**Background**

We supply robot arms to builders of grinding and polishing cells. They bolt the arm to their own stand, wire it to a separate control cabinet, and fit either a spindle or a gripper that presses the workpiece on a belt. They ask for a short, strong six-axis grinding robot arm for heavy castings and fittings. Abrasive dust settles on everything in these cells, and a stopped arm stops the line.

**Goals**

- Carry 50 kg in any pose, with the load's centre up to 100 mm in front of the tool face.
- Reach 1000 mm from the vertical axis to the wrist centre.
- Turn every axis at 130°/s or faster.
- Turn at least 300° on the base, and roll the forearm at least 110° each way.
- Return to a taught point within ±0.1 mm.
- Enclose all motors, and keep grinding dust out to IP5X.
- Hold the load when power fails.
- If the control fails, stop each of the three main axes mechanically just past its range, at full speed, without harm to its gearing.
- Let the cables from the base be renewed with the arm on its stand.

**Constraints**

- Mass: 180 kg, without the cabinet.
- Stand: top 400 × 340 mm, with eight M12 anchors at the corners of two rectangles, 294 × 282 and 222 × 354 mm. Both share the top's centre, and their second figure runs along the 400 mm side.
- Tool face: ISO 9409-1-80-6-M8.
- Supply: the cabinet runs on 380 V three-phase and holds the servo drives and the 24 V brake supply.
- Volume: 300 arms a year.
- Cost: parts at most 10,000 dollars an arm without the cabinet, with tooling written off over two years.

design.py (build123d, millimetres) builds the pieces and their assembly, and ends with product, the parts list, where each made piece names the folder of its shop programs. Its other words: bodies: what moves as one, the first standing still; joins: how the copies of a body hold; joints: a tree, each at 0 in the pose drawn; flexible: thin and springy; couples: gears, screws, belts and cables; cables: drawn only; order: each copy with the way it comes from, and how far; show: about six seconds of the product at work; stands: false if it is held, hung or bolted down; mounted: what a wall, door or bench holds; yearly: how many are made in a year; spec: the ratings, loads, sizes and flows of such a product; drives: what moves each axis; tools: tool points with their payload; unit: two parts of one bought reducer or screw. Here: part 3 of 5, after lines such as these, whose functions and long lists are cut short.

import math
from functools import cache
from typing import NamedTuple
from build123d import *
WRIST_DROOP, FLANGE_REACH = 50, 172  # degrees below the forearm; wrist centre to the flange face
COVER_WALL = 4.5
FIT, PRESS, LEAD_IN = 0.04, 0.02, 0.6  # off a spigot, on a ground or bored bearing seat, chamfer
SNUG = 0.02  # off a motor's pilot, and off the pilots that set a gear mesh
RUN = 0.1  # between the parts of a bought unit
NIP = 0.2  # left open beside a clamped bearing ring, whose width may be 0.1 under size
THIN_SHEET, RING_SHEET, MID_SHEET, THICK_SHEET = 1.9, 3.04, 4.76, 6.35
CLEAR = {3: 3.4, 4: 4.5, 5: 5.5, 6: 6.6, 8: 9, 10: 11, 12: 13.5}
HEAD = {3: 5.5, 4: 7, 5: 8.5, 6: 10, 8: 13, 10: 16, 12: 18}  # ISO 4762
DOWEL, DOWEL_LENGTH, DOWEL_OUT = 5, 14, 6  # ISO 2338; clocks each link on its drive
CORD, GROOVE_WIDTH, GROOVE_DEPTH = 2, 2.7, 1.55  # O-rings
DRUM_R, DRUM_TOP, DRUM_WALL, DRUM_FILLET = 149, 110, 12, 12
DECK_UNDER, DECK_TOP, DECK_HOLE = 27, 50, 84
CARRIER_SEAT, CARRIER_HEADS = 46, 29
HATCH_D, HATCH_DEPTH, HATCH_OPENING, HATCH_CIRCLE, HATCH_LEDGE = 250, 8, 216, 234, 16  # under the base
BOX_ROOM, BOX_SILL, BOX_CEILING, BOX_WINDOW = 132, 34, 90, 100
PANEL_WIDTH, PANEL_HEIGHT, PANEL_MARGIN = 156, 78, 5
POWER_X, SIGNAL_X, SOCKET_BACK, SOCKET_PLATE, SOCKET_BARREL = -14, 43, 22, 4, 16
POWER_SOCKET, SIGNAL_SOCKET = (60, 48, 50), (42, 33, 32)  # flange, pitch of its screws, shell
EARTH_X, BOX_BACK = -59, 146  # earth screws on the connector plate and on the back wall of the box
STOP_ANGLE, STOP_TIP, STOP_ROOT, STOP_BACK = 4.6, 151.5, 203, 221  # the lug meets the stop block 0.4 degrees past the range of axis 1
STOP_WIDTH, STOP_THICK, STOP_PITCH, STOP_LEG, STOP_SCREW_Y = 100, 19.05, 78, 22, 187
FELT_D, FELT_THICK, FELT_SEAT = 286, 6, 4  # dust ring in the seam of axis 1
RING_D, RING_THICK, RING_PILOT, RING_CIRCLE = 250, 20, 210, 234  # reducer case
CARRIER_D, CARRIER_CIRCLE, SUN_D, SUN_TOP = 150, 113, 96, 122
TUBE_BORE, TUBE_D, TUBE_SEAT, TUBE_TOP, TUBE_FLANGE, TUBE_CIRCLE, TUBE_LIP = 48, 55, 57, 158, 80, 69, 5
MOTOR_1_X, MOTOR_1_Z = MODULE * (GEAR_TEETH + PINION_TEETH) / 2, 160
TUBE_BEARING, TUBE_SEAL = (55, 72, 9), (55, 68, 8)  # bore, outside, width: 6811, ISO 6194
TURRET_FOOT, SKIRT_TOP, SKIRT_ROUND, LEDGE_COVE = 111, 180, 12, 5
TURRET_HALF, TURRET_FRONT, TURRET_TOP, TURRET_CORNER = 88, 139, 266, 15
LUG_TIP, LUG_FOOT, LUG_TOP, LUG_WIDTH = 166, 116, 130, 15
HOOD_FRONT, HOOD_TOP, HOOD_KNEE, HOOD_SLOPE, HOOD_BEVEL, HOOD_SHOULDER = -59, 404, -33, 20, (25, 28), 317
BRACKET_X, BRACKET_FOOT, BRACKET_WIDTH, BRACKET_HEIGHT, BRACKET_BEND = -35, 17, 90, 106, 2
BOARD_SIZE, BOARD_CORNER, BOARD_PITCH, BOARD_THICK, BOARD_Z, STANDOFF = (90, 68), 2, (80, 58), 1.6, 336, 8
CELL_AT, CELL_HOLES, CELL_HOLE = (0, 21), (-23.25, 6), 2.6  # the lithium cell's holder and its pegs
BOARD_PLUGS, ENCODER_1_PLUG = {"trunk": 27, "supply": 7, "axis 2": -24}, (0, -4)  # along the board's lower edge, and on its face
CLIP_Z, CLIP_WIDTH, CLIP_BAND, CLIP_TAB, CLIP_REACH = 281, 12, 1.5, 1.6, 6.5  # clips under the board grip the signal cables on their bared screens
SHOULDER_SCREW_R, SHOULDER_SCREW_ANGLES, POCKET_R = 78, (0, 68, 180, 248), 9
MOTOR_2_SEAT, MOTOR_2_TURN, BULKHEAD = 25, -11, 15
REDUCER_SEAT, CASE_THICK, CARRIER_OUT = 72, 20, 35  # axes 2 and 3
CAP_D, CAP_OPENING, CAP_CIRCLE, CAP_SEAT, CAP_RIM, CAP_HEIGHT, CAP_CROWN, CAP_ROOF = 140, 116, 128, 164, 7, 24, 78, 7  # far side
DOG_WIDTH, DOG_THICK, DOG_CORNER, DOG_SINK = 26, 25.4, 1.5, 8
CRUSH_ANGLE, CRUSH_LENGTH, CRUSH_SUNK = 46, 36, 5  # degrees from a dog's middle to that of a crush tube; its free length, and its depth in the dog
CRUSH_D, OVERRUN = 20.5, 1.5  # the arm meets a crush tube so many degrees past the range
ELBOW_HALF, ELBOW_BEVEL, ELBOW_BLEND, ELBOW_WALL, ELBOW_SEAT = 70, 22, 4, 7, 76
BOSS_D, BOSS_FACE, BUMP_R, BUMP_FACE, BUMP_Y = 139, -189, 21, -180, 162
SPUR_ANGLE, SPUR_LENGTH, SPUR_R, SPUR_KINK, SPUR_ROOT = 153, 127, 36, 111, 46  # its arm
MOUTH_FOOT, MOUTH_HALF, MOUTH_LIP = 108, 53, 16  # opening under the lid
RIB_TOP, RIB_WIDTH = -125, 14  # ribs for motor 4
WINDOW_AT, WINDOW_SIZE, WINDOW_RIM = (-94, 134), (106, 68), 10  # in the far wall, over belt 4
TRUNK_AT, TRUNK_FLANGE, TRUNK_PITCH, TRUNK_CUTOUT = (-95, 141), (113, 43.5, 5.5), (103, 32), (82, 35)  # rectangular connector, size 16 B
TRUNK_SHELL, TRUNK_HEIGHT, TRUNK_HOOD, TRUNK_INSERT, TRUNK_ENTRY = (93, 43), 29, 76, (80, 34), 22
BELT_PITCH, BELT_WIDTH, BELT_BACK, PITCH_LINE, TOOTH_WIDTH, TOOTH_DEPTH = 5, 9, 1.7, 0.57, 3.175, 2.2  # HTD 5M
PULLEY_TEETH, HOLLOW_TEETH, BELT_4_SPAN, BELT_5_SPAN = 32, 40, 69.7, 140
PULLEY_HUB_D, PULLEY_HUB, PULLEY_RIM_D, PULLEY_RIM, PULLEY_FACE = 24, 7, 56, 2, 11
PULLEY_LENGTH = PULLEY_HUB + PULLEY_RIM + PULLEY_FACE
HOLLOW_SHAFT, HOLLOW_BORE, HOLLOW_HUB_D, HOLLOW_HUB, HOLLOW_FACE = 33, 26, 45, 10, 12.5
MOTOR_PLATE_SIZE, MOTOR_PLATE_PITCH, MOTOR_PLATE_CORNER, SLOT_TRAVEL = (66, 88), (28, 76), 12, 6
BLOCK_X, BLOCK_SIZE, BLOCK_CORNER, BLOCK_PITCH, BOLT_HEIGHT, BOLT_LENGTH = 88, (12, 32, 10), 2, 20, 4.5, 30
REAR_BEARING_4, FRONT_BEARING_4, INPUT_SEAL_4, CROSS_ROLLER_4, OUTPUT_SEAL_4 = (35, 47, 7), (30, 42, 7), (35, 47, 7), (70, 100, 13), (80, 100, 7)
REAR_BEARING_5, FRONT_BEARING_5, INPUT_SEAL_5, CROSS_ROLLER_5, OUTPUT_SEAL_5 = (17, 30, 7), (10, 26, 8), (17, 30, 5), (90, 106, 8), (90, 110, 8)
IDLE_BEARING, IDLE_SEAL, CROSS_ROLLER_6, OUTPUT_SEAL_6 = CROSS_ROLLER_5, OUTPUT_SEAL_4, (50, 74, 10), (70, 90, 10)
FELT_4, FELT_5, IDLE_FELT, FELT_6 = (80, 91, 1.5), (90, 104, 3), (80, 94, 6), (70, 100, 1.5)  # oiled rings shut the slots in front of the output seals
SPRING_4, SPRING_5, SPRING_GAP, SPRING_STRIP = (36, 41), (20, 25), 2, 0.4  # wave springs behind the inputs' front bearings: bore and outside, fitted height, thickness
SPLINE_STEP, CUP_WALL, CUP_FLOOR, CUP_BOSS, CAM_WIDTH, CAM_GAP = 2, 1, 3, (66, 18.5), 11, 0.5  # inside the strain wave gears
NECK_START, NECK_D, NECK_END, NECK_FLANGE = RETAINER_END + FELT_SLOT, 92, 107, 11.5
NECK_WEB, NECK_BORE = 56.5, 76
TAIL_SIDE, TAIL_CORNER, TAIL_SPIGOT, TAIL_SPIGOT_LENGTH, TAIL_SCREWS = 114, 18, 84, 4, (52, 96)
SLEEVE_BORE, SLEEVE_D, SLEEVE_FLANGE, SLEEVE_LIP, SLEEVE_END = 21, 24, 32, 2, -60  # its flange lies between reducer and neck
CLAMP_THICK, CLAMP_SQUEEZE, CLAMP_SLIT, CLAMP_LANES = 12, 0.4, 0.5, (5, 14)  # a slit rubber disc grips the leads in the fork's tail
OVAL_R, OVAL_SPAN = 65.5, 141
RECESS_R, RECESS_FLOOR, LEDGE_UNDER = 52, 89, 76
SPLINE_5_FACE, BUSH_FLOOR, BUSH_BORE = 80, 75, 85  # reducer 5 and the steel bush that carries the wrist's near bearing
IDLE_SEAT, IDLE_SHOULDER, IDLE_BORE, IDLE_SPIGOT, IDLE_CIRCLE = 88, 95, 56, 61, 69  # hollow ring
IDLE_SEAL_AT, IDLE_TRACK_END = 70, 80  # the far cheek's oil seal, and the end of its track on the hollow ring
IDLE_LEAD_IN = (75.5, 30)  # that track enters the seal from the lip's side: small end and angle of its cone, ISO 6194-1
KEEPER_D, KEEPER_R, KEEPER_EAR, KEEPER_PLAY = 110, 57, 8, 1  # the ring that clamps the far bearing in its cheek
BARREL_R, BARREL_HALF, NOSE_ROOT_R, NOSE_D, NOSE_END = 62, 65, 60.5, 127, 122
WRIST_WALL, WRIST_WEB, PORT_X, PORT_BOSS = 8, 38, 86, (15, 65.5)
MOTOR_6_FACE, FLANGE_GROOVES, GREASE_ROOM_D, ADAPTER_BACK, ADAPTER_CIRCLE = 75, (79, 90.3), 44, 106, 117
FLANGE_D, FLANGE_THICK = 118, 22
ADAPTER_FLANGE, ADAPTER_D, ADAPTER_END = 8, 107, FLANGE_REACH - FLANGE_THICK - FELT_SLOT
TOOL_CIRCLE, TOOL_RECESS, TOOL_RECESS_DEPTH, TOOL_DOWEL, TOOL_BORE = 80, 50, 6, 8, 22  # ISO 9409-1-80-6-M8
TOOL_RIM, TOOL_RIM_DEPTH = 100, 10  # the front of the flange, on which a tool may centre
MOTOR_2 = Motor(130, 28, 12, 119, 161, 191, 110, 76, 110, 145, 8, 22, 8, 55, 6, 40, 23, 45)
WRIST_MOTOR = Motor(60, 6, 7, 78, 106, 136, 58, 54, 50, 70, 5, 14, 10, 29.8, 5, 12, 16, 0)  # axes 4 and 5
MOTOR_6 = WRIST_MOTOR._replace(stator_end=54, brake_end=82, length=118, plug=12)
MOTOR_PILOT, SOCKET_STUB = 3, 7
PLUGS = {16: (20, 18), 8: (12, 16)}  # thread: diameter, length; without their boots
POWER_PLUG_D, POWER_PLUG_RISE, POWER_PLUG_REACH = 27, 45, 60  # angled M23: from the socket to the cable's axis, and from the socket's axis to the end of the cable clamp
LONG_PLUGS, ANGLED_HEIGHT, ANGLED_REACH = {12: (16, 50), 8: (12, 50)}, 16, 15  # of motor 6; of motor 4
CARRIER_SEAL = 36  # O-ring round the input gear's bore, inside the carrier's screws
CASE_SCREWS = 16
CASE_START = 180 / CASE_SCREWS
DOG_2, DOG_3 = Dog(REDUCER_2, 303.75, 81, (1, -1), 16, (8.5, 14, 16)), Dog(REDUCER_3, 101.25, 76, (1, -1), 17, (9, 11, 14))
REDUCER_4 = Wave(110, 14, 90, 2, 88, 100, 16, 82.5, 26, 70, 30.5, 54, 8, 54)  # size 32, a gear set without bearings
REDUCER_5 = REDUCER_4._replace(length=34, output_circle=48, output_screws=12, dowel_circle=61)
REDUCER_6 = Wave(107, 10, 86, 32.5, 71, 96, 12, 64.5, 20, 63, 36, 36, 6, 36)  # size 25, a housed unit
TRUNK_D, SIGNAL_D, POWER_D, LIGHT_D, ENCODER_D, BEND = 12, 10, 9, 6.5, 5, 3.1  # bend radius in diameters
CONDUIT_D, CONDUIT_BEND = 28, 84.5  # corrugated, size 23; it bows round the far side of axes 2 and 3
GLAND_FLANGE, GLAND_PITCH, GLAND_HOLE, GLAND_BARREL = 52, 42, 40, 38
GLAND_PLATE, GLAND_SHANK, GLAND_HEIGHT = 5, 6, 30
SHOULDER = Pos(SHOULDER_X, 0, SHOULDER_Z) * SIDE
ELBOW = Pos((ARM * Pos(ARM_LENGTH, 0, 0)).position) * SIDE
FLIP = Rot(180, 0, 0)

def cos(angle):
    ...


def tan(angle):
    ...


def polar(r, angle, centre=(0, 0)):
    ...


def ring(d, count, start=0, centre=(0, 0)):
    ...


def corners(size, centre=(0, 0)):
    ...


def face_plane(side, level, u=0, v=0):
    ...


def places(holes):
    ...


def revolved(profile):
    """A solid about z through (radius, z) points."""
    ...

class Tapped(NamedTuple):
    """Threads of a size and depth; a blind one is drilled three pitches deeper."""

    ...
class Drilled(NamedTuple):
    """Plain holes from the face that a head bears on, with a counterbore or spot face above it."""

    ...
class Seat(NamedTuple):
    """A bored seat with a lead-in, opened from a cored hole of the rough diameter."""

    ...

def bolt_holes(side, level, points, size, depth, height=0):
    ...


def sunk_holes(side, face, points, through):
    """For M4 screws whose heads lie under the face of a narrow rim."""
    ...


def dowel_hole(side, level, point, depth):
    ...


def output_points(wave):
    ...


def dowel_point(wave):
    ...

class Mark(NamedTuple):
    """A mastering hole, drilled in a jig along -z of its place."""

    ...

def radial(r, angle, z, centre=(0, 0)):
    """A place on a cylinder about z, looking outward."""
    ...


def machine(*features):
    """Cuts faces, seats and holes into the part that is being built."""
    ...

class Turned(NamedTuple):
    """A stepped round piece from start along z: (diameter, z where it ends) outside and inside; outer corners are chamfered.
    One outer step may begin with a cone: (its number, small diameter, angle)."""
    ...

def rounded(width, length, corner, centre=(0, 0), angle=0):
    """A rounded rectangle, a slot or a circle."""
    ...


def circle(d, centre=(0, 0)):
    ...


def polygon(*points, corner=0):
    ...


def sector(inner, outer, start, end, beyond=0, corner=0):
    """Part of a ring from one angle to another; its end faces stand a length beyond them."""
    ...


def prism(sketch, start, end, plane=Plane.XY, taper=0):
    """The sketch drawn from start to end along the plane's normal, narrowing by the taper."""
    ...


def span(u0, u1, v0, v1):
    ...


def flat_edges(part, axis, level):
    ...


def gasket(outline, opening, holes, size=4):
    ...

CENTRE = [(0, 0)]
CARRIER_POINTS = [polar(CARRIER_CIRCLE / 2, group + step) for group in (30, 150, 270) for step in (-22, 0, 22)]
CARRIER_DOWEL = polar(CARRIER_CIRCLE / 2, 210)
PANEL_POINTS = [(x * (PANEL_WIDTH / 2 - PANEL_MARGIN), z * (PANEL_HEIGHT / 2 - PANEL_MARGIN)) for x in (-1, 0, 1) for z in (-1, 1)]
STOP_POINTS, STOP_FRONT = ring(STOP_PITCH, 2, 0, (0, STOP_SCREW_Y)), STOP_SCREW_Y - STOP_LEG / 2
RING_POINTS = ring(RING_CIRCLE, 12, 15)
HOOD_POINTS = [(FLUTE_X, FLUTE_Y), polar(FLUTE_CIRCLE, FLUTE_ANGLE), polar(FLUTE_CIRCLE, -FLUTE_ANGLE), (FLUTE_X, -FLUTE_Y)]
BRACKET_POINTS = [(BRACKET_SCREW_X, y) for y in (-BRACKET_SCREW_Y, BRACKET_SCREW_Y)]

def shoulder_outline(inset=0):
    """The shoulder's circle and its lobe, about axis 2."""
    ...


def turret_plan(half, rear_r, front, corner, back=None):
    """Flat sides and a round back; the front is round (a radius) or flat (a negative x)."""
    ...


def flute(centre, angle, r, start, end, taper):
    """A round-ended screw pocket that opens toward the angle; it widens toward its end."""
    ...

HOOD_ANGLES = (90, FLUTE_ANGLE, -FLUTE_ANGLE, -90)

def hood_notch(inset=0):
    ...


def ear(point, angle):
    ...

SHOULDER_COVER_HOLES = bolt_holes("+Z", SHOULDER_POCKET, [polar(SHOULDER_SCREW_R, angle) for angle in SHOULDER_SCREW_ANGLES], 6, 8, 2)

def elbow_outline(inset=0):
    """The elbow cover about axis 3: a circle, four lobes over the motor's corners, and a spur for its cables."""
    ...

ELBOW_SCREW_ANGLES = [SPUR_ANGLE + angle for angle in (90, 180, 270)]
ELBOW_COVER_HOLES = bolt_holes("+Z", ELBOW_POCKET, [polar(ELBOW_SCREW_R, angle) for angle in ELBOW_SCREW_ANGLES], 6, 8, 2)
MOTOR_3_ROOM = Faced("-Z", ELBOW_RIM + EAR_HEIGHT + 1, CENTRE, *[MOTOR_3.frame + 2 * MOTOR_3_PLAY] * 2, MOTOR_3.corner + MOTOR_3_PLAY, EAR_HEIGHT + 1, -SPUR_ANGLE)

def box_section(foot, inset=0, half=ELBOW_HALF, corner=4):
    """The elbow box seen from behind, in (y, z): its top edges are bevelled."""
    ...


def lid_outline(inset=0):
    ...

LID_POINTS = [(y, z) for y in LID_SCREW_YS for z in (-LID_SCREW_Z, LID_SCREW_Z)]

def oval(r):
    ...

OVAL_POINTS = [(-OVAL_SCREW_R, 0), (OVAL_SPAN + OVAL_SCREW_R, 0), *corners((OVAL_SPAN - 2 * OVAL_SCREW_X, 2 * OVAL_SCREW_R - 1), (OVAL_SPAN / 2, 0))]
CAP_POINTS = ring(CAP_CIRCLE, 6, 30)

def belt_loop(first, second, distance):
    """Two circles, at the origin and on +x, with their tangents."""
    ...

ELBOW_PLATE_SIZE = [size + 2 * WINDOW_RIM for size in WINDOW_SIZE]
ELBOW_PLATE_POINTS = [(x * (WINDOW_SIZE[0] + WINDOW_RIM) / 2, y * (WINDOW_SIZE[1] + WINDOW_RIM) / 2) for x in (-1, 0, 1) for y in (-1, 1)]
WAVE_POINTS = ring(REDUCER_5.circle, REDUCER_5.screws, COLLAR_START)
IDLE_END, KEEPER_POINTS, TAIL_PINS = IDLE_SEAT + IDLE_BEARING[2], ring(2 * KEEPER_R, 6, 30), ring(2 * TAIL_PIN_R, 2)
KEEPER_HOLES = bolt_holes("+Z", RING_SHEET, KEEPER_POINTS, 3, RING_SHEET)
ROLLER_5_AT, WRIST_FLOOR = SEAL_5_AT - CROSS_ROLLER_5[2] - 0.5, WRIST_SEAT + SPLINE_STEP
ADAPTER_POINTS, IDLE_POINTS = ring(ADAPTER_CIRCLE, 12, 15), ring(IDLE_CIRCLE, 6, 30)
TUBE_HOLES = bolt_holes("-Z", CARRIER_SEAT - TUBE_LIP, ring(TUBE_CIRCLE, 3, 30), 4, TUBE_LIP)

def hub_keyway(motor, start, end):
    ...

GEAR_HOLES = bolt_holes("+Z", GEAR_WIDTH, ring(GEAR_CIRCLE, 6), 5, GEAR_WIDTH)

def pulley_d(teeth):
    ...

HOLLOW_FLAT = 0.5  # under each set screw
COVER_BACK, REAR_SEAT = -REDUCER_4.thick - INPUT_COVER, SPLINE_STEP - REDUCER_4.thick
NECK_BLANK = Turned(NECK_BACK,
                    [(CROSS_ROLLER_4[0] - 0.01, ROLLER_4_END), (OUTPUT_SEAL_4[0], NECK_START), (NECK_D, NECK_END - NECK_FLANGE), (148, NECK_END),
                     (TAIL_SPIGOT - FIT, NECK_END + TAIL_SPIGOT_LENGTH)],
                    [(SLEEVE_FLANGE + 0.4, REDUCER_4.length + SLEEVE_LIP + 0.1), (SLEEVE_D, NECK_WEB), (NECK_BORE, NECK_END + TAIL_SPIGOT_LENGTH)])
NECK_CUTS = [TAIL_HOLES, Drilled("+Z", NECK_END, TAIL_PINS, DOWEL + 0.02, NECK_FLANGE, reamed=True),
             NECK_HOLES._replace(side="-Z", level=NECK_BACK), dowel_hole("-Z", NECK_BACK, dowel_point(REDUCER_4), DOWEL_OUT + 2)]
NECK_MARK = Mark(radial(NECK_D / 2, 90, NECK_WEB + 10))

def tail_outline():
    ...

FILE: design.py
def make_neck():
    """Stands clear of the reducer's hub, so that its screws clamp the bearing's inner ring, whose faces carry the torque."""
    with BuildPart() as part:
        add(NECK_BLANK.solid())
        add(prism(circle(160) - tail_outline(), NECK_END - NECK_FLANGE, NECK_END), mode=Mode.SUBTRACT)
        machine(*NECK_CUTS, NECK_MARK)
    return part.part


SLEEVE = Turned(SLEEVE_END, [(SLEEVE_D - 0.1, REDUCER_4.length), (SLEEVE_FLANGE, REDUCER_4.length + SLEEVE_LIP), (SLEEVE_D - 0.1, NECK_WEB + 3)], [(SLEEVE_BORE, NECK_WEB + 3)], 0.5)


def make_cable_sleeve():
    with BuildPart() as part:
        add(SLEEVE.solid())
    return part.part


BUSH_FLANGE = SPLINE_5_FACE - BUSH_FLOOR
BUSH = Turned(0, [(REDUCER_5.flange - 0.4, BUSH_FLANGE), (CROSS_ROLLER_5[0] - 0.01, SPLINE_5_FACE - ROLLER_5_AT)],
              [(REDUCER_5.pilot, SPLINE_STEP + 0.5), (BUSH_BORE, SPLINE_5_FACE - ROLLER_5_AT)])
BUSH_HOLES = bolt_holes("-Z", 0, WAVE_POINTS, 4, BUSH_FLANGE)


def make_bearing_bush():
    """Centres reducer 5 in the fork; the wrist's oil seal runs on it, and its near bearing floats on it."""
    with BuildPart() as part:
        add(BUSH.solid())
        machine(BUSH_HOLES)
    return part.part


HOLLOW_RING = Turned(BARREL_HALF - 4, [(IDLE_SPIGOT - FIT, BARREL_HALF), (IDLE_SEAL[0], IDLE_TRACK_END), (IDLE_SHOULDER, IDLE_SEAT), (IDLE_BEARING[0] - 0.01, IDLE_END - NIP)],
                     [(IDLE_BORE, IDLE_END - NIP)], 0.4, (1, *IDLE_LEAD_IN))
IDLE_HOLES = bolt_holes("+Z", IDLE_END - NIP, IDLE_POINTS, 4, IDLE_END - NIP - BARREL_HALF)


def make_hollow_ring():
    """The far oil seal runs on it. It ends short of the far bearing's face, so that the clamp ring bears on the inner ring."""
    with BuildPart() as part:
        add(HOLLOW_RING.solid())
        machine(IDLE_HOLES)
    return part.part


def grooved(d, *grooves):
    """The steps of a spigot up to the far flank of its last O-ring groove."""
    return [step for z in grooves for step in ((d - FIT, z), (d - 2 * GROOVE_DEPTH, z + GROOVE_WIDTH))]


UNIT_6_BACK, UNIT_6_POINTS = ADAPTER_BACK - REDUCER_6.thick, ring(REDUCER_6.circle, REDUCER_6.screws, 15)
MOTOR_FLANGE = Turned(MOTOR_6_FACE, [*grooved(REDUCER_6.flange, *FLANGE_GROOVES), (REDUCER_6.flange - FIT, UNIT_6_BACK), (REDUCER_6.recess - SNUG, UNIT_6_BACK + SPLINE_STEP)],
                      [(MOTOR_6.pilot, MOTOR_6_FACE + MOTOR_PILOT + GROOVE_DEPTH), (GREASE_ROOM_D, UNIT_6_BACK + SPLINE_STEP)], 0.4)
UNIT_6_HOLES = bolt_holes("-Z", MOTOR_6_FACE, UNIT_6_POINTS, 4, UNIT_6_BACK - MOTOR_6_FACE)
MOTOR_6_THREADS = Tapped("-Z", MOTOR_6_FACE, ring(MOTOR_6.circle, 4, 45), MOTOR_6.screw, 11)
GREASE_WAY = Drilled("+X", REDUCER_6.flange / 2, [(0, PORT_X)], 4, (REDUCER_6.flange - GREASE_ROOM_D) / 2 + 1)


def make_motor_flange():
    """Joins motor 6 to its reducer. Grease comes in between its two O-rings and leaves by the plug in the reducer's output."""
    with BuildPart() as part:
        add(MOTOR_FLANGE.solid())
        machine(UNIT_6_HOLES, MOTOR_6_THREADS, GREASE_WAY)
    return part.part


ADAPTER_GROOVE, ADAPTER_LIP = NOSE_END - 10, ADAPTER_END - OUTPUT_SEAL_6[2]
ADAPTER = Turned(ADAPTER_BACK, [*grooved(REDUCER_6.flange, ADAPTER_GROOVE), (REDUCER_6.flange - FIT, NOSE_END), (NOSE_D, NOSE_END + ADAPTER_FLANGE), (ADAPTER_D, ADAPTER_END)],
                 [(REDUCER_6.pilot, ADAPTER_LIP), (OUTPUT_SEAL_6[1], ADAPTER_END)], 0.4)
ADAPTER_HOLES = sunk_holes("+Z", NOSE_END + ADAPTER_FLANGE, ADAPTER_POINTS, ADAPTER_FLANGE)
ADAPTER_THREADS, ADAPTER_MARK = Tapped("-Z", ADAPTER_BACK, UNIT_6_POINTS, 4, 11), Mark(radial(ADAPTER_D / 2, -90, ADAPTER_LIP))


def make_adapter():
    with BuildPart() as part:
        add(ADAPTER.solid())
        machine(ADAPTER_HOLES, ADAPTER_THREADS, ADAPTER_MARK)
    return part.part


FLANGE_SEAT, FLANGE_FLOOR = ADAPTER_BACK + REDUCER_6.length, FLANGE_REACH - TOOL_RECESS_DEPTH
TOOL_FLANGE = Turned(FLANGE_SEAT - 3, [(OUTPUT_SEAL_6[0], FLANGE_REACH - FLANGE_THICK), (FLANGE_D, FLANGE_REACH - TOOL_RIM_DEPTH), (TOOL_RIM, FLANGE_REACH)],
                     [(REDUCER_6.output, FLANGE_SEAT), (TOOL_BORE, FLANGE_FLOOR), (TOOL_RECESS, FLANGE_REACH)], 1)
FLANGE_HOLES = bolt_holes("+Z", FLANGE_FLOOR - 6.5, output_points(REDUCER_6), 6, FLANGE_FLOOR - 6.5 - FLANGE_SEAT, 6.5)
FLANGE_CUTS = [FLANGE_HOLES, Tapped("+Z", FLANGE_REACH, ring(TOOL_CIRCLE, 6, 30), 8, 14),
               Drilled("+Z", FLANGE_REACH, [(TOOL_CIRCLE / 2, 0)], TOOL_DOWEL, 11, reamed=True),
               dowel_hole("-Z", FLANGE_SEAT, dowel_point(REDUCER_6), DOWEL_OUT + 2)]
FLANGE_MARK = Mark(radial(FLANGE_D / 2, -90, FLANGE_REACH - (FLANGE_THICK + TOOL_RIM_DEPTH) / 2))


def make_tool_flange():
    with BuildPart() as part:
        add(TOOL_FLANGE.solid())
        machine(*FLANGE_CUTS, FLANGE_MARK)
    return part.part


# ================================================================ sheet, milled pieces, board and gaskets
HATCH_HOLES = bolt_holes("+Z", THIN_SHEET, ring(HATCH_CIRCLE, 6), 4, THIN_SHEET)


def make_base_cover():
    with BuildPart() as part:
        extrude(circle(HATCH_D - 2), THIN_SHEET)
        machine(HATCH_HOLES)
    return part.part


STOP_HOLES = bolt_holes("+Z", STOP_THICK, STOP_POINTS, 10, STOP_THICK)


def make_stop_block():
    """Each flank of its nose lies flat on the turret's lug. In a crash the nose bends at its root, under 12 kN and through
    some 350 J, and spares lug and screws; the block is then renewed."""
    flank = lambda y: y * tan(STOP_ANGLE) - LUG_WIDTH / 2 / cos(STOP_ANGLE)
    side, leg = STOP_WIDTH / 2, STOP_WIDTH / 2 - STOP_LEG
    half = [(flank(STOP_TIP), STOP_TIP), (flank(STOP_ROOT), STOP_ROOT), (leg, STOP_ROOT), (leg, STOP_FRONT), (side, STOP_FRONT), (side, STOP_BACK)]
    with BuildPart() as part:
        extrude(polygon(*half, *[(-x, y) for x, y in half[::-1]], corner=3), STOP_THICK)
        machine(STOP_HOLES)
    return part.part


def dog_holes(dog):
    """The holes for its screws, and under them the seats of its shear sleeves."""
    size, points = dog.reducer.case_screw, [polar(dog.reducer.case_circle / 2, k * 360 / CASE_SCREWS) for k in (1, 0, -1)]
    return bolt_holes("+Z", DOG_THICK - size - 1, points, size, DOG_THICK - size - 1, size + 1), bolt_holes("-Z", DOG_SINK, points, size, 1, DOG_SINK)


def crush_seat(dog, end):
    """The seat of a crush tube, with the dog turned so that this end looks along y."""
    return Seat("+Y" if end > 0 else "-Y", -end * CRUSH_LENGTH / 2, [(dog.r, DOG_THICK / 2)], CRUSH_D, CRUSH_SUNK, 0, 0.4)


def crush_places(dog):
    return [Rot(0, 0, end * CRUSH_ANGLE) * places(crush_seat(dog, end))[0] for end in dog.ends]


def dog_blank(dog):
    """Its ends are square to the crush tubes."""
    inner, outer = dog.r - DOG_WIDTH / 2, math.hypot(dog.r + DOG_WIDTH / 2, CRUSH_LENGTH / 2)
    return prism(sector(inner, outer, -CRUSH_ANGLE, CRUSH_ANGLE, -CRUSH_LENGTH / 2, DOG_CORNER), 0, DOG_THICK)


def stop_dog(dog):
    with BuildPart() as part:
        add(dog_blank(dog))
        machine(*dog_holes(dog))
        with Locations(*crush_places(dog)):
            add(crush_seat(dog, 1).tool(), mode=Mode.SUBTRACT)
    return part.part


def crush_tube(dog):
    return Turned(-CRUSH_SUNK, [(CRUSH_D + FIT, CRUSH_LENGTH)], [(dog.crush_bore, CRUSH_LENGTH)], 0.4)


def make_axis_2_crush_tube():
    """Bears 18 kN, and the loaded arm rests on it with 10. In a crash it folds at about 26 kN (2100 N m) over 24 mm at most, 620 J,
    and is then renewed: arm and rotor bring 340 J at full speed, and their weight adds 210."""
    with BuildPart() as part:
        add(crush_tube(DOG_2).solid())
    return part.part


def make_axis_3_crush_tube():
    """Bears 15 kN. In a crash it folds at about 17 kN (1300 N m) over 24 mm at most, 410 J,
    and is then renewed: forearm and rotor bring 180 J at full speed, and their weight adds 80."""
    with BuildPart() as part:
        add(crush_tube(DOG_3).solid())
    return part.part


def make_axis_2_stop():
    return stop_dog(DOG_2)


def make_axis_3_stop():
    return stop_dog(DOG_3)


def make_dust_ring():
    with BuildPart() as part:
        extrude(circle(FELT_D) - circle(2 * (DRUM_R - DRUM_WALL)), FELT_THICK)
    return part.part


PANEL_SOCKETS = [((POWER_X, 0), POWER_SOCKET), ((SIGNAL_X, 0), SIGNAL_SOCKET)]
PANEL_HOLES = bolt_holes("+Z", MID_SHEET, PANEL_POINTS, 4, MID_SHEET)
PANEL_EARTH = bolt_holes("+Z", MID_SHEET, [(EARTH_X, 0)], 5, MID_SHEET)
PANEL_THREADS = Tapped("+Z", MID_SHEET, [point for at, (_, pitch, _) in PANEL_SOCKETS for point in corners((pitch, pitch), at)], 4, MID_SHEET, True)


def make_connector_plate():
    with BuildPart() as part:
        extrude(rounded(PANEL_WIDTH + 2, PANEL_HEIGHT + 2, 5), MID_SHEET)
        machine(PANEL_HOLES, *[Drilled("+Z", MID_SHEET, [at], shell + 1, MID_SHEET) for at, (_, _, shell) in PANEL_SOCKETS], PANEL_EARTH, PANEL_THREADS)
    return part.part


TRUNK_OFFSET = (TRUNK_AT[0] - WINDOW_AT[0], WINDOW_AT[1] - TRUNK_AT[1])  # seen from outside
ELBOW_PLATE_HOLES = bolt_holes("+Z", MID_SHEET, ELBOW_PLATE_POINTS, 4, MID_SHEET)
TRUNK_THREADS = Tapped("+Z", MID_SHEET, corners(TRUNK_PITCH, TRUNK_OFFSET), 4, MID_SHEET, True)


def make_elbow_plate():
    """Carries the trunk's socket, and closes the window through which belt 4 is set."""
    with BuildPart() as part:
        with BuildSketch():
            RectangleRounded(*ELBOW_PLATE_SIZE, 5)
            with Locations(TRUNK_OFFSET):
                RectangleRounded(*TRUNK_CUTOUT, 2, mode=Mode.SUBTRACT)
        extrude(amount=MID_SHEET)
        machine(ELBOW_PLATE_HOLES, TRUNK_THREADS)
    return part.part


def make_clamp_ring():
    with BuildPart() as part:
        extrude(circle(IDLE_SHOULDER) - circle(IDLE_BORE), RING_SHEET)
        machine(bolt_holes("+Z", RING_SHEET, IDLE_POINTS, 4, RING_SHEET))
    return part.part


def make_keeper_ring():
    """Bears on the far bearing's outer ring, which stands proud of its seat."""
    with BuildPart() as part:
        with BuildSketch():
            Circle(KEEPER_D / 2)
            with Locations(*KEEPER_POINTS):
                Circle(KEEPER_EAR / 2)
            Circle(IDLE_SEAL[1] / 2, mode=Mode.SUBTRACT)
        extrude(amount=RING_SHEET)
        machine(KEEPER_HOLES)
    return part.part


def felt(bore, outside, thickness):
    with BuildPart() as part:
        extrude(circle(outside) - circle(bore), thickness)
    return part.part


def make_axis_4_felt():
    return felt(*FELT_4)


def make_axis_5_felt():
    return felt(*FELT_5)


def make_support_felt():
    return felt(*IDLE_FELT)


def make_axis_6_felt():
    return felt(*FELT_6)


def make_lead_clamp():
    """A little larger than its seat; the leads are laid in through the slit, which the seat shuts."""
    with BuildPart() as part:
        with BuildSketch():
            Circle((TAIL_SPIGOT + CLAMP_SQUEEZE) / 2)
            add(span(-CLAMP_LANES[1], TAIL_SPIGOT, -CLAMP_SLIT / 2, CLAMP_SLIT / 2), mode=Mode.SUBTRACT)
            for lane, d in zip(CLAMP_LANES, (LIGHT_D, ENCODER_D)):
                with Locations((lane, 0), (-lane, 0)):
                    Circle(d / 2, mode=Mode.SUBTRACT)
        extrude(amount=CLAMP_THICK)
    return part.part


PLATE_THREADS = Tapped("+Z", THICK_SHEET, ring(WRIST_MOTOR.circle, 4, 45), WRIST_MOTOR.screw, THICK_SHEET, True)
PULL_THREAD = Tapped("-X", -MOTOR_PLATE_SIZE[0] / 2, [(0, THICK_SHEET / 2)], 4, (MOTOR_PLATE_SIZE[0] - WRIST_MOTOR.pilot) / 2, True)


def make_motor_plate():
    with BuildPart() as part:
        with BuildSketch():
            RectangleRounded(*MOTOR_PLATE_SIZE, MOTOR_PLATE_CORNER)
            Circle(WRIST_MOTOR.pilot / 2 + 0.15, mode=Mode.SUBTRACT)
            with Locations(*corners(MOTOR_PLATE_PITCH)):
                SlotOverall(CLEAR[5] + SLOT_TRAVEL, CLEAR[5], mode=Mode.SUBTRACT)
        extrude(amount=THICK_SHEET)
        machine(PLATE_THREADS, PULL_THREAD)
    return part.part


def make_pulley_flange():
    with BuildPart() as part:
        with BuildSketch():
            Circle(PULLEY_RIM_D / 2)
            Circle(CLEAR[5] / 2, mode=Mode.SUBTRACT)
        extrude(amount=THIN_SHEET)
    return part.part


BLOCK_HOLES = bolt_holes("+Z", BLOCK_SIZE[2], ring(BLOCK_PITCH, 2, 90), 4, BLOCK_SIZE[2])
BLOCK_THREAD = Tapped("-X", -BLOCK_SIZE[0] / 2, [(0, BOLT_HEIGHT)], 4, BLOCK_SIZE[0], True)


def make_tension_block():
    with BuildPart() as part:
        extrude(rounded(*BLOCK_SIZE[:2], BLOCK_CORNER), BLOCK_SIZE[2])
        machine(BLOCK_HOLES, BLOCK_THREAD)
    return part.part


STANDOFF_D, BOARD_HOLE = 4.2, 3.2
BOARD_POINTS = corners(BOARD_PITCH)
BOARD_CLIPS = ((BOARD_PLUGS["trunk"], SIGNAL_D, 1), (BOARD_PLUGS["supply"], SIGNAL_D, -1), (BOARD_PLUGS["axis 2"], ENCODER_D, -1))  # cable, its size, side of the screw
CLIP_POINTS = [(y + side * (d / 2 + CLIP_REACH), CLIP_Z - BOARD_Z) for y, d, side in BOARD_CLIPS]
STANDOFF_HOLES = Drilled("+X", 0, [(y, z + BOARD_Z - TURRET_TOP) for y, z in BOARD_POINTS + CLIP_POINTS], STANDOFF_D, THIN_SHEET)


def make_board_bracket():
    """The upright's outer face lies at x = 0, the foot stands on z = 0."""
    t = THIN_SHEET
    with BuildPart() as part:
        with BuildSketch(Plane.XZ) as section:
            Polygon((0, 0), (0, BRACKET_HEIGHT), (-t, BRACKET_HEIGHT), (-t, t), (-BRACKET_FOOT, t), (-BRACKET_FOOT, 0), align=None)
            fillet(section.vertices().sort_by_distance((-t, t))[0], BRACKET_BEND)
            fillet(section.vertices().sort_by_distance((0, 0))[0], BRACKET_BEND + t)
        extrude(amount=BRACKET_WIDTH / 2, both=True)
        machine(bolt_holes("+Z", t, [(x - BRACKET_X, y) for x, y in BRACKET_POINTS], 4, t), STANDOFF_HOLES)
    return part.part


def make_encoder_board():
    with BuildPart() as part:
        extrude(rounded(*BOARD_SIZE, BOARD_CORNER), BOARD_THICK)
        pegs = [(CELL_AT[0] + side * CELL_HOLES[0], CELL_AT[1] + side * CELL_HOLES[1]) for side in (1, -1)]
        machine(Drilled("+Z", BOARD_THICK, BOARD_POINTS, BOARD_HOLE, BOARD_THICK), Drilled("+Z", BOARD_THICK, pegs, CELL_HOLE, BOARD_THICK))
    return part.part


def make_base_gasket():
    return gasket(circle(HATCH_D - 2), circle(HATCH_OPENING), HATCH_HOLES.points)


def make_connector_gasket():
    return gasket(rounded(PANEL_WIDTH + 2, PANEL_HEIGHT + 2, 5), rounded(BOX_ROOM, BOX_CEILING - BOX_SILL, 8), PANEL_POINTS)


def make_hood_gasket():
    with BuildSketch() as opening:
        add(turret_plan(TURRET_HALF - 5, DRUM_R - 5, HOOD_FRONT + 5, 10))
        add(hood_notch(5), mode=Mode.SUBTRACT)
        for point, angle in zip(HOOD_POINTS, HOOD_ANGLES):
            add(rounded(30, 14, 7, polar(8, angle, point), angle), mode=Mode.SUBTRACT)
    return gasket(turret_plan(TURRET_HALF, DRUM_R, HOOD_FRONT, TURRET_CORNER) - hood_notch(), opening.sketch, HOOD_POINTS, 5)


def eared_gasket(outline, holes, angles, motor_room=None):
    """A strip under a cover's rim, with an ear round each screw."""
    with BuildSketch() as opening:
        add(outline(COVER_WALL))
        for point, angle in zip(holes.points, angles):
            add(ear(point, angle), mode=Mode.SUBTRACT)
        if motor_room:
            add(rounded(motor_room.width, motor_room.length, motor_room.corner, angle=-motor_room.angle))
    return gasket(outline(), opening.sketch, holes.points, 6)


def make_shoulder_gasket():
    return eared_gasket(shoulder_outline, SHOULDER_COVER_HOLES, SHOULDER_SCREW_ANGLES)


def make_elbow_gasket():
    return eared_gasket(elbow_outline, ELBOW_COVER_HOLES, ELBOW_SCREW_ANGLES, MOTOR_3_ROOM)


def make_window_gasket():
    return gasket(rounded(*ELBOW_PLATE_SIZE, 5), rounded(*WINDOW_SIZE, 8), ELBOW_PLATE_POINTS)


def make_lid_gasket():
    return gasket(lid_outline(), box_section(MOUTH_FOOT - 9, 9, MOUTH_HALF + 4), LID_POINTS, 5)


def make_oval_gasket():
    return gasket(oval(OVAL_R), oval(RECESS_R), OVAL_POINTS)


def make_cap_gasket():
    return gasket(circle(CAP_D), circle(CAP_OPENING), CAP_POINTS)


# ================================================================ bought: servo motors, flange face at z = 0, shaft toward +z
def key_place(motor):
    return Pos(motor.shaft / 2 - 0.6 * motor.key, 0, motor.reach - 2 - motor.key_length / 2) * Plane.YZ.location


def make_key(motor):
    return prism(rounded(motor.key_length, motor.key, motor.key / 2, angle=90), 0, motor.key)


def shaft_thread(motor):
    return Tapped("+Z", motor.reach, CENTRE, 6 if motor.shaft > 14 else 5, 17 if motor.shaft > 14 else 11)


def motor_holes(motor):
    return bolt_holes("-Z", -motor.flange, ring(motor.circle, 4, 45), motor.screw, motor.flange)


def power_socket(motor):
    return radial(motor.brake_d / 2 + 1, motor.plug_angle, -(motor.stator_end + motor.brake_end) / 2)


def encoder_socket(motor):
    return radial(motor.encoder_d / 2 + 1, motor.plug_angle, -motor.brake_end - 10)


def socket_thread(place, d, length=SOCKET_STUB - 1, male=True):
    return [{"male": male, "d": d, "pitch": 1, "from": list(place.position), "to": list((place * Pos(0, 0, length)).position)}]


def motor_seal(motor):
    """Diameter of the O-ring's middle in the flange face."""
    return motor.pilot + 8


def face_groove(d, level, depth):
    return prism(circle(d + GROOVE_WIDTH) - circle(d - GROOVE_WIDTH), level, level + depth)


def make_stator(motor):
    journal, core = motor.shaft + 3 + 2 * RUN, motor.frame / 2 + 1
    with BuildPart() as part:
        extrude(rounded(motor.frame, motor.frame, motor.corner), -motor.stator_end)
        for angle in (45, 135, 225, 315):
            add(flute(polar(motor.circle / 2, angle), angle, HEAD[motor.screw] / 2 + 1.5, -motor.flange, -motor.stator_end, 0), mode=Mode.SUBTRACT)
        add(Turned(0, [(motor.pilot - SNUG, MOTOR_PILOT)]).solid() + prism(circle(motor.pilot - SNUG), 0, 1))
        add(Turned(-motor.stator_end, [(journal, 10 - motor.stator_end), (core, -motor.flange), (journal, MOTOR_PILOT)], edge=0).solid(), mode=Mode.SUBTRACT)
        if motor.frame > 100:
            add(face_groove(motor_seal(motor), 0, -GROOVE_DEPTH), mode=Mode.SUBTRACT)
        machine(motor_holes(motor))
    return part.part


def make_rotor(motor):
    """Shaft, magnets, brake disc and code disc."""
    journal, brake = motor.shaft + 3, -(motor.stator_end + motor.brake_end) / 2
    with BuildPart() as part:
        add(Turned(-motor.brake_end - 9, [(motor.encoder_d - 20, -motor.brake_end - 7), (8, -motor.brake_end + 4), (journal, brake + 4), (motor.brake_d - 20, brake + 7),
                                         (journal, 12 - motor.stator_end), (motor.frame / 2, -motor.flange - 2), (journal, motor.shoulder),
                                         (motor.shaft - 0.02, motor.reach)], edge=0.4).solid())
        add(make_key(motor).moved(key_place(motor)), mode=Mode.SUBTRACT)
        machine(shaft_thread(motor))
    return part.part


def make_brake(motor):
    journal, middle = motor.shaft + 4, -(motor.stator_end + motor.brake_end) / 2
    with BuildPart() as part:
        add(Turned(-motor.brake_end, [(motor.brake_d, -motor.stator_end)], [(journal, middle + 3.7), (motor.brake_d - 18, middle + 7.3), (journal, -motor.stator_end)], 0).solid())
        add(prism(circle(motor.plug), -4, SOCKET_STUB - 1, Plane(power_socket(motor))))
    return part.part


def make_encoder(motor):
    with BuildPart() as part:
        add(Turned(-motor.length, [(motor.encoder_d, -motor.brake_end)], edge=1.5).solid())
        add(prism(circle(motor.encoder_d - 8), -motor.brake_end - 14, -motor.brake_end), mode=Mode.SUBTRACT)
        add(prism(circle(8), -3, SOCKET_STUB - 1, Plane(encoder_socket(motor))))
    return part.part


def make_plug(thread, d, length):
    """A keyed round plug with a coupling nut."""
    with BuildPart() as part:
        add(Turned(0, [(d, length / 2), (d - 3, length)]).solid())
        add(prism(circle(thread), 0, SOCKET_STUB - 1), mode=Mode.SUBTRACT)
    return part.part

def make_power_plug():
    """Angled, with its coupling nut and its cable clamp; the cable leaves along x, toward the motor's flange."""
    d = POWER_PLUG_D - 2
    with BuildPart() as part:
        add(Turned(0, [(POWER_PLUG_D, POWER_PLUG_RISE / 2), (d - 2, POWER_PLUG_RISE)]).solid())
        clamp = Turned(-POWER_PLUG_D / 2, [(POWER_PLUG_D, POWER_PLUG_REACH - 20), (d, POWER_PLUG_REACH)], edge=1.5)
        add(clamp.solid().moved(face_plane("+X", 0, 0, POWER_PLUG_RISE).location))
        add(prism(circle(MOTOR_2.plug), 0, SOCKET_STUB - 1), mode=Mode.SUBTRACT)
    return part.part


def make_angled_plug(thread):
    """Its lead leaves along y."""
    d = PLUGS[thread][0]
    with BuildPart() as part:
        add(make_plug(thread, d, ANGLED_HEIGHT))
        add(prism(circle(9, (0, ANGLED_HEIGHT - 5)), 0, -ANGLED_REACH, Plane.XZ))
    return part.part


# ================================================================ bought: reducers
def make_ring(bore, outside, width):
    """A washer, a bush, or a bearing without its balls."""
    return Turned(0, [(outside, width)], [(bore, width)], min(LEAD_IN, width / 8)).solid()


def race(bore, outside, width, play):
    """The room inside a bearing's outer ring. Its balls or rollers are drawn as a ridge on the inner ring."""
    r, ridge = (bore + outside) / 4 - play, (outside - bore) / 10
    return revolved([(0, 0), (r, 0), (r, width / 2 - ridge), (r + ridge, width / 2), (r, width / 2 + ridge), (r, width), (0, width)])


def make_bearing_ring(size, inner):
    with BuildPart() as part:
        add(make_ring(*size))
        add(race(*size, RUN / 2 * inner), mode=Mode.INTERSECT if inner else Mode.SUBTRACT)
    return part.part


def dowel_seat(level, point):
    return Drilled("+Z", level, [point], DOWEL - 0.02, DOWEL_LENGTH - DOWEL_OUT)


RING_FOOT, RING_TOP, MAIN_BEARING_1 = DECK_TOP + 2, TURRET_FOOT + 7, (CARRIER_D + 2 * RUN, CARRIER_D + 40, 18)
RING_HOLES = bolt_holes("-Z", TURRET_FOOT - RING_THICK, RING_POINTS, 10, RING_THICK)
RING_SEAL = RING_PILOT + 7
CARRIER_1_THREADS = [Tapped("-Z", CARRIER_SEAT, CARRIER_POINTS, 12, 22), Tapped("-Z", CARRIER_SEAT, TUBE_HOLES.points, 4, 10)]
SUN_THREADS = Tapped("+Z", SUN_TOP, GEAR_HOLES.points, 5, 9)


def make_axis_1_case():
    bore, outside, width = MAIN_BEARING_1
    with BuildPart() as part:
        add(Turned(RING_FOOT, [(RING_PILOT, TURRET_FOOT - RING_THICK), (RING_D, TURRET_FOOT), (RING_PILOT - FIT, RING_TOP)],
                   [(outside, RING_FOOT + width), (bore + 2, RING_TOP - 6 - width), (outside, RING_TOP)]).solid())
        add(face_groove(RING_SEAL, TURRET_FOOT, -GROOVE_DEPTH), mode=Mode.SUBTRACT)
        machine(RING_HOLES)
    return part.part


def make_axis_1_carrier():
    with BuildPart() as part:
        add(Turned(CARRIER_SEAT, [(CARRIER_D - FIT, RING_TOP - 6)], [(TUBE_SEAT, SUN_TOP - 35 - RUN), (SUN_D - 10, SUN_TOP - 30 + RUN), (SUN_D - 18, SUN_TOP - 17), (SUN_D + 2, RING_TOP - 6)]).solid())
        machine(*CARRIER_1_THREADS, dowel_seat(CARRIER_SEAT, CARRIER_DOWEL)._replace(side="-Z"))
    return part.part


def make_axis_1_sun():
    with BuildPart() as part:
        add(Turned(SUN_TOP - 35, [(SUN_D - 11, SUN_TOP - 30), (SUN_D - 18 - 2 * RUN, SUN_TOP - 16), (SUN_D - FIT, SUN_TOP)], [(TUBE_BEARING[1] - 6, SUN_TOP)]).solid())
        machine(SUN_THREADS)
    return part.part


def main_bearing(reducer):
    return reducer.pilot - 30 + 2 * RUN, reducer.pilot - 8, 12


def case_holes(reducer):
    sunk = reducer.case_screw + 1
    return bolt_holes("+Z", CASE_THICK - sunk, ring(reducer.case_circle, CASE_SCREWS, CASE_START), reducer.case_screw, CASE_THICK - sunk, sunk)


def carrier_threads(reducer):
    return Tapped("+Z", CARRIER_OUT, ring(reducer.arm_circle, 12, 15), reducer.arm_screw, 20)


def cycloid_seals(reducer):
    """Middle diameters of the O-rings under the case and on the carrier."""
    return reducer.pilot + 6, CARRIER_SEAL


def tie_level(reducer):
    return MOTOR_2.reach - reducer.motor_gap + reducer.tie_screw - 15


def make_cycloid_case(reducer):
    bore, outside, width = main_bearing(reducer)
    with BuildPart() as part:
        add(Turned(-reducer.pilot_length, [(reducer.pilot - SNUG, 0), (reducer.flange, CASE_THICK)],
                   [(outside, width - reducer.pilot_length), (bore + 2, CASE_THICK - width), (outside, CASE_THICK)]).solid())
        add(face_groove(cycloid_seals(reducer)[0], 0, GROOVE_DEPTH), mode=Mode.SUBTRACT)
        machine(case_holes(reducer))
    return part.part


def make_cycloid_carrier(reducer):
    with BuildPart() as part:
        add(Turned(-reducer.pilot_length, [(main_bearing(reducer)[0] - 2 * RUN, CASE_THICK + RUN), (reducer.carrier - FIT, CARRIER_OUT)], [(MOTOR_2.shaft + 2 * RUN, CARRIER_OUT)]).solid())
        add(face_groove(cycloid_seals(reducer)[1], CARRIER_OUT, -GROOVE_DEPTH), mode=Mode.SUBTRACT)
        machine(carrier_threads(reducer), dowel_seat(CARRIER_OUT, (reducer.arm_circle / 2 - 14, 0)))
    return part.part


def make_input_gear(reducer):
    start, socket, end = MOTOR_2.shoulder - reducer.motor_gap, MOTOR_2.reach - reducer.motor_gap + 0.5, tie_level(reducer)
    with BuildPart() as part:
        add(Turned(start, [(MOTOR_2.shaft + 14, socket + 8), (MOTOR_2.shaft, end)], [(MOTOR_2.shaft, socket), (CLEAR[6], end)], 0.4).solid())
        add(hub_keyway(MOTOR_2, start, socket), mode=Mode.SUBTRACT)
    return part.part


def wave_holes(wave):
    return bolt_holes("+Z", 0, ring(wave.circle, wave.screws, 180 / wave.screws), 4, wave.thick)


def wave_threads(wave):
    return Tapped("+Z", wave.length, output_points(wave), 6, 14)


UNIT_6_SEAL, ROLLER_6_AT = REDUCER_6.recess + 7, REDUCER_6.nose - CROSS_ROLLER_6[2]
UNIT_6_OUTLET = Tapped("+Z", REDUCER_6.length, CENTRE, 6, REDUCER_6.length - REDUCER_6.cup_end + CUP_FLOOR, True)


def make_circular_spline(wave):
    """That of axis 6 is also its unit's housing."""
    housed = wave is REDUCER_6
    front = [(wave.cup + 2 * RUN, ROLLER_6_AT), (CROSS_ROLLER_6[1], wave.nose)] if housed else [(wave.cup + 2 * RUN, wave.nose)]
    with BuildPart() as part:
        add(Turned(-wave.thick, [(wave.flange - FIT, 0), (wave.pilot - FIT, wave.nose)], [(wave.recess, SPLINE_STEP - wave.thick), *front], 0.4).solid())
        if housed:
            add(face_groove(UNIT_6_SEAL, -wave.thick, GROOVE_DEPTH), mode=Mode.SUBTRACT)
        machine(wave_holes(wave))
    return part.part


def front_seat(wave):
    """Where the boss inside the cup, and the input's front bearing in it, begin."""
    return wave.length - CUP_BOSS[1]


def make_flexspline(wave, step=None, bearing=None, bore=0):
    """The thin cup with its output hub, and a step (diameter, end) between them."""
    floor = wave.cup_end - CUP_FLOOR
    with BuildPart() as part:
        add(Turned(SPLINE_STEP + CAM_GAP - wave.thick, [(wave.cup, wave.cup_end), *[step] * bool(step), (wave.output - FIT, wave.length)],
                   [(wave.cup - 2 * CUP_WALL, floor), (bore, wave.length)], 0.3).solid())
        if bearing:
            start, end = front_seat(wave), front_seat(wave) + bearing[2] + SPRING_GAP
            add(prism(circle(CUP_BOSS[0]), start, floor))
            add(Turned(start, [(bearing[1], end), (bearing[1] - 8, end + 1), *[(bore, floor)] * bool(bore)], edge=0).solid(), mode=Mode.SUBTRACT)
        machine(wave_threads(wave), dowel_seat(wave.length, dowel_point(wave)), *[UNIT_6_OUTLET] * (wave is REDUCER_6))
    return part.part


def cam_d(wave):
    return wave.cup - 2 * CUP_WALL - 2 * RUN


BELT_LEVEL = WRIST_MOTOR.shoulder + PULLEY_LENGTH - PULLEY_FACE / 2  # the belt's middle, from a motor's face
HOLLOW_END = BOSS_FACE - RIB_TOP - THICK_SHEET + BELT_LEVEL - HOLLOW_FACE / 2
HOLLOW_SHOULDER = HOLLOW_END + HOLLOW_FACE + HOLLOW_HUB
INPUT_SHAFT_5 = WRIST_MOTOR._replace(key_length=10)


def make_wave_generator_4():
    """Its hollow shaft runs in a bearing on each side of the cam."""
    (rear, _, _), (front, _, width), seat = REAR_BEARING_4, FRONT_BEARING_4, front_seat(REDUCER_4)
    with BuildPart() as part:
        add(Turned(HOLLOW_END, [(HOLLOW_SHAFT - 0.02, HOLLOW_SHOULDER), (rear, REAR_SEAT), (rear + 4, REAR_SEAT + CAM_GAP), (cam_d(REDUCER_4), REAR_SEAT + CAM_GAP + CAM_WIDTH),
                                (front + 4, seat), (front, seat + width)], [(HOLLOW_BORE, seat + width)], 0.4).solid())
        for angle in (0, -90):
            add(prism(rounded(12, 6, 1, angle=90), 0, 2, Plane(radial(HOLLOW_SHAFT / 2 - HOLLOW_FLAT, angle, HOLLOW_SHOULDER - HOLLOW_HUB / 2))), mode=Mode.SUBTRACT)
    return part.part


def make_wave_generator_5():
    """Its shaft runs in a bearing on each side of the cam and ends like that of motor 5, whose face is its zero."""
    (rear, _, _), (front, _, width), face = REAR_BEARING_5, FRONT_BEARING_5, SPLINE_5_FACE - RECESS_FLOOR
    seat, cam = face - front_seat(REDUCER_5), face - REAR_SEAT - CAM_GAP
    with BuildPart() as part:
        add(Turned(seat - width, [(front, seat), (front + 4, cam - CAM_WIDTH), (cam_d(REDUCER_5), cam), (rear + 4, cam + CAM_GAP), (rear, WRIST_MOTOR.shoulder + PULLEY_HUB),
                                  (WRIST_MOTOR.shaft - 0.02, WRIST_MOTOR.reach)], edge=0.3).solid())
        add(make_key(INPUT_SHAFT_5).moved(key_place(INPUT_SHAFT_5)), mode=Mode.SUBTRACT)
        machine(shaft_thread(WRIST_MOTOR))
    return part.part


def make_wave_generator_6():
    """Its zero is the face of motor 6."""
    cam, floor = UNIT_6_BACK + SPLINE_STEP + CAM_GAP - MOTOR_6_FACE, MOTOR_6.shoulder + PULLEY_LENGTH
    with BuildPart() as part:
        add(Turned(MOTOR_6.shoulder, [(PULLEY_HUB_D, cam), (cam_d(REDUCER_6), cam + CAM_WIDTH)],
                   [(MOTOR_6.shaft, floor), (CLEAR[5], floor + THIN_SHEET), (MOTOR_6.shaft, cam + CAM_WIDTH)], 0.3).solid())
        add(hub_keyway(MOTOR_6, MOTOR_6.shoulder, floor - 1), mode=Mode.SUBTRACT)
    return part.part


# ================================================================ bought: small parts
KEY_SIZE = {3: 2.5, 4: 3, 5: 4, 6: 5, 8: 6, 10: 8, 12: 10}


def shank(size, length):
    tip = min(0.12 * size, 0.6)
    return [(size / 2, 0), (size / 2, tip - length), (size / 2 - tip, -length), (0, -length)]


def hex_socket(key, top, depth):
    with BuildSketch(Plane.XY.offset(top)) as socket:
        RegularPolygon(key / 2, 6, major_radius=False)
    extrude(socket.sketch, -depth, mode=Mode.SUBTRACT)


@cache
def make_screw(size, length):
    """ISO 4762."""
    r = HEAD[size] / 2
    with BuildPart() as part:
        add(revolved([(0, size), (r - size / 10, size), (r, 0.9 * size), (r, 0), *shank(size, length)]))
        hex_socket(KEY_SIZE[size], size, 0.55 * size)
    return part.part


@cache
def make_button_screw(size, length):
    """ISO 7380."""
    r, height = 0.95 * size, 0.55 * size
    with BuildPart() as part:
        add(revolved([(0, height), (0.41 * r, height), (0.91 * r, 0.4 * height), (r, 0.15 * height), (r, 0), *shank(size, length)]))
        hex_socket(KEY_SIZE[size - 1], height, 0.6 * height)
    return part.part


@cache
def make_set_screw(size, length):
    """ISO 4026."""
    with BuildPart() as part:
        add(revolved([(0, 0), *shank(size, length)]))
        hex_socket(size / 2, 0, 0.39 * length)
    return part.part


def hexagon(flats, start, end):
    with BuildSketch() as sketch:
        RegularPolygon(flats / 2, 6, major_radius=False)
    return prism(sketch.sketch, start, end)


def make_tension_bolt():
    with BuildPart() as part:
        add(hexagon(7, 0, 2.8))
        add(revolved([(0, 0), *shank(4, BOLT_LENGTH)]))
    return part.part


def make_nut(size, flats, height):
    with BuildPart() as part:
        add(hexagon(flats, 0, height))
        Hole(size / 2)
    return part.part


@cache
def make_dowel(d, length):
    return Turned(0, [(d, length)], edge=d / 10).solid()


def make_o_ring(middle):
    with BuildPart() as part:
        Torus(middle / 2, CORD / 2)
    return part.part


def make_oil_seal(shaft, outside, width, dust_lip):
    """ISO 6194; the lips are drawn a little into their shaft."""
    r, rim = shaft / 2, outside / 2 + 0.15
    return revolved([(r + 0.5, 0), (rim - 0.6, 0), (rim, 0.6), (rim, width - 0.6), (rim - 0.6, width), (rim - 2, width), (rim - 2, 2),
                     (r + 2, 2), (r + 2, width - 1), (r + 0.5, width - 1), (r - 0.2, width - 2.5), (r + 0.5, width - 4), *[(r + 0.8, 2), (r - 0.15, 0.8)] * dust_lip])


def make_wave_spring(bore, outside, waves):
    """A ring of waved flat strip, each crest drawn a little into its seat; the flanks are straight."""
    low, high = SPRING_STRIP / 2 - 0.1, SPRING_GAP - SPRING_STRIP / 2 + 0.1
    heights = [low, low, high, high] * waves + [low]
    angles = [360 / waves * (k // 4 + (0, 1 / 8, 1 / 2, 5 / 8)[k % 4]) for k in range(len(heights))]
    sections = [Plane((*polar((bore + outside) / 4, angle), z), x_dir=(*polar(1, angle), 0), z_dir=(*polar(1, angle + 90), 0))
                * Rectangle((outside - bore) / 2, SPRING_STRIP) for angle, z in zip(angles, heights)]
    with BuildPart() as part:
        for first, second in zip(sections, sections[1:]):
            loft([first, second], ruled=True)
    return part.part


def make_belt(teeth, distance):
    """From a motor pulley at the origin to a pulley on +x; its teeth are left off."""
    near, far = pulley_d(PULLEY_TEETH) / 2, pulley_d(teeth) / 2
    with BuildPart() as part:
        extrude(belt_loop(near + BELT_BACK, far + BELT_BACK, distance) - belt_loop(near, far, distance), BELT_WIDTH / 2, both=True)
    return part.part


def socket_holes(socket):
    return bolt_holes("+Z", SOCKET_PLATE, corners((socket[1],) * 2), 4, SOCKET_PLATE)


def make_socket(socket):
    """A keyed round socket on a square flange."""
    flange, _, shell = socket
    with BuildPart() as part:
        extrude(rounded(flange, flange, 4), SOCKET_PLATE)
        add(Turned(-SOCKET_BACK, [(shell, SOCKET_PLATE + SOCKET_BARREL)]).solid())
        add(prism(circle(shell - 5) - span(shell / 2 - 5, shell, -1.5, 1.5), SOCKET_PLATE + 3, SOCKET_PLATE + SOCKET_BARREL), mode=Mode.SUBTRACT)
        machine(socket_holes(socket))
    return part.part


TRUNK_HOLES = bolt_holes("+Z", TRUNK_FLANGE[2], corners(TRUNK_PITCH), 4, TRUNK_FLANGE[2])
GLAND_HOLES = bolt_holes("+Z", GLAND_PLATE, corners((GLAND_PITCH,) * 2), 4, GLAND_PLATE)


def trunk_insert():
    """Its guide pin lets the plug in one way only."""
    return rounded(*TRUNK_INSERT, 2) - circle(6, (TRUNK_INSERT[0] / 2, TRUNK_INSERT[1] / 4))


def make_trunk_socket():
    """Its locking lever is left off."""
    with BuildPart() as part:
        extrude(rounded(*TRUNK_FLANGE[:2], 4), TRUNK_FLANGE[2])
        extrude(rounded(*TRUNK_SHELL, 5), TRUNK_HEIGHT)
        extrude(rounded(*TRUNK_INSERT, 2), -SOCKET_BACK)
        add(prism(trunk_insert(), TRUNK_HEIGHT - SOCKET_BARREL, TRUNK_HEIGHT), mode=Mode.SUBTRACT)
        machine(TRUNK_HOLES)
    return part.part


def make_trunk_plug():
    with BuildPart() as part:
        extrude(rounded(*TRUNK_SHELL, 5), TRUNK_HOOD)
        chamfer(flat_edges(part, Axis.Z, TRUNK_HOOD), 2)
        extrude(trunk_insert(), -SOCKET_BARREL)
        add(prism(circle(GLAND_BARREL), TRUNK_HOOD, TRUNK_HOOD + TRUNK_ENTRY))
    return part.part


def make_gland():
    """A flange fitting that opens in halves, so that the finished loom is laid in it; the conduit turns freely in its rib."""
    with BuildPart() as part:
        extrude(rounded(GLAND_FLANGE, GLAND_FLANGE, 5), GLAND_PLATE)
        add(Turned(-GLAND_SHANK, [(GLAND_HOLE - 0.4, 1), (GLAND_BARREL, GLAND_HEIGHT)]).solid())
        add(prism(circle(CONDUIT_D + 0.5), -GLAND_SHANK, GLAND_HEIGHT), mode=Mode.SUBTRACT)
        machine(GLAND_HOLES)
    return part.part


def make_nipple():
    """DIN 3405, flush type."""
    with BuildPart() as part:
        add(hexagon(7, 0, 3))
        add(revolved([(0, 0), *shank(6, 6)]))
        add(revolved([(0, 3), (2.5, 3), (0.8, 1.5), (0.8, -6), (0, -6)]), mode=Mode.SUBTRACT)
    return part.part


def make_clip(d, screw):
    """A P-clip: its screw stands at the origin, its cable runs along y on the -x side."""
    centre = (-d / 2 - CLIP_REACH, d / 2 + CLIP_BAND)
    with BuildPart() as part:
        with BuildSketch(Plane.XZ):
            add(circle(d + 2 * CLIP_BAND, centre))
            add(span(centre[0] + 0.5, HEAD[screw] / 2 + 1, 0, CLIP_TAB))
            add(circle(d, centre), mode=Mode.SUBTRACT)
        extrude(amount=CLIP_WIDTH / 2, both=True)
        machine(bolt_holes("+Z", CLIP_TAB, CENTRE, screw, CLIP_TAB))
    return part.part


def make_standoff():
    with BuildPart() as part:
        Cylinder(STANDOFF_D / 2, STANDOFF, align=(Align.CENTER, Align.CENTER, Align.MIN))
        Hole(1.5)
    return part.part


# ================================================================ where the drives and fittings lie
def lift(z):
    return Pos(0, 0, z)


HOME = Location()
MOTOR_1_PLACE = Pos(MOTOR_1_X, 0, MOTOR_1_Z) * FLIP
MOTOR_2_PLACE = SHOULDER * lift(MOTOR_2_SEAT) * Rot(0, 0, MOTOR_2_TURN) * FLIP
MOTOR_3_PLACE = ELBOW * lift(ELBOW_SEAT) * Rot(0, 0, SPUR_ANGLE) * FLIP
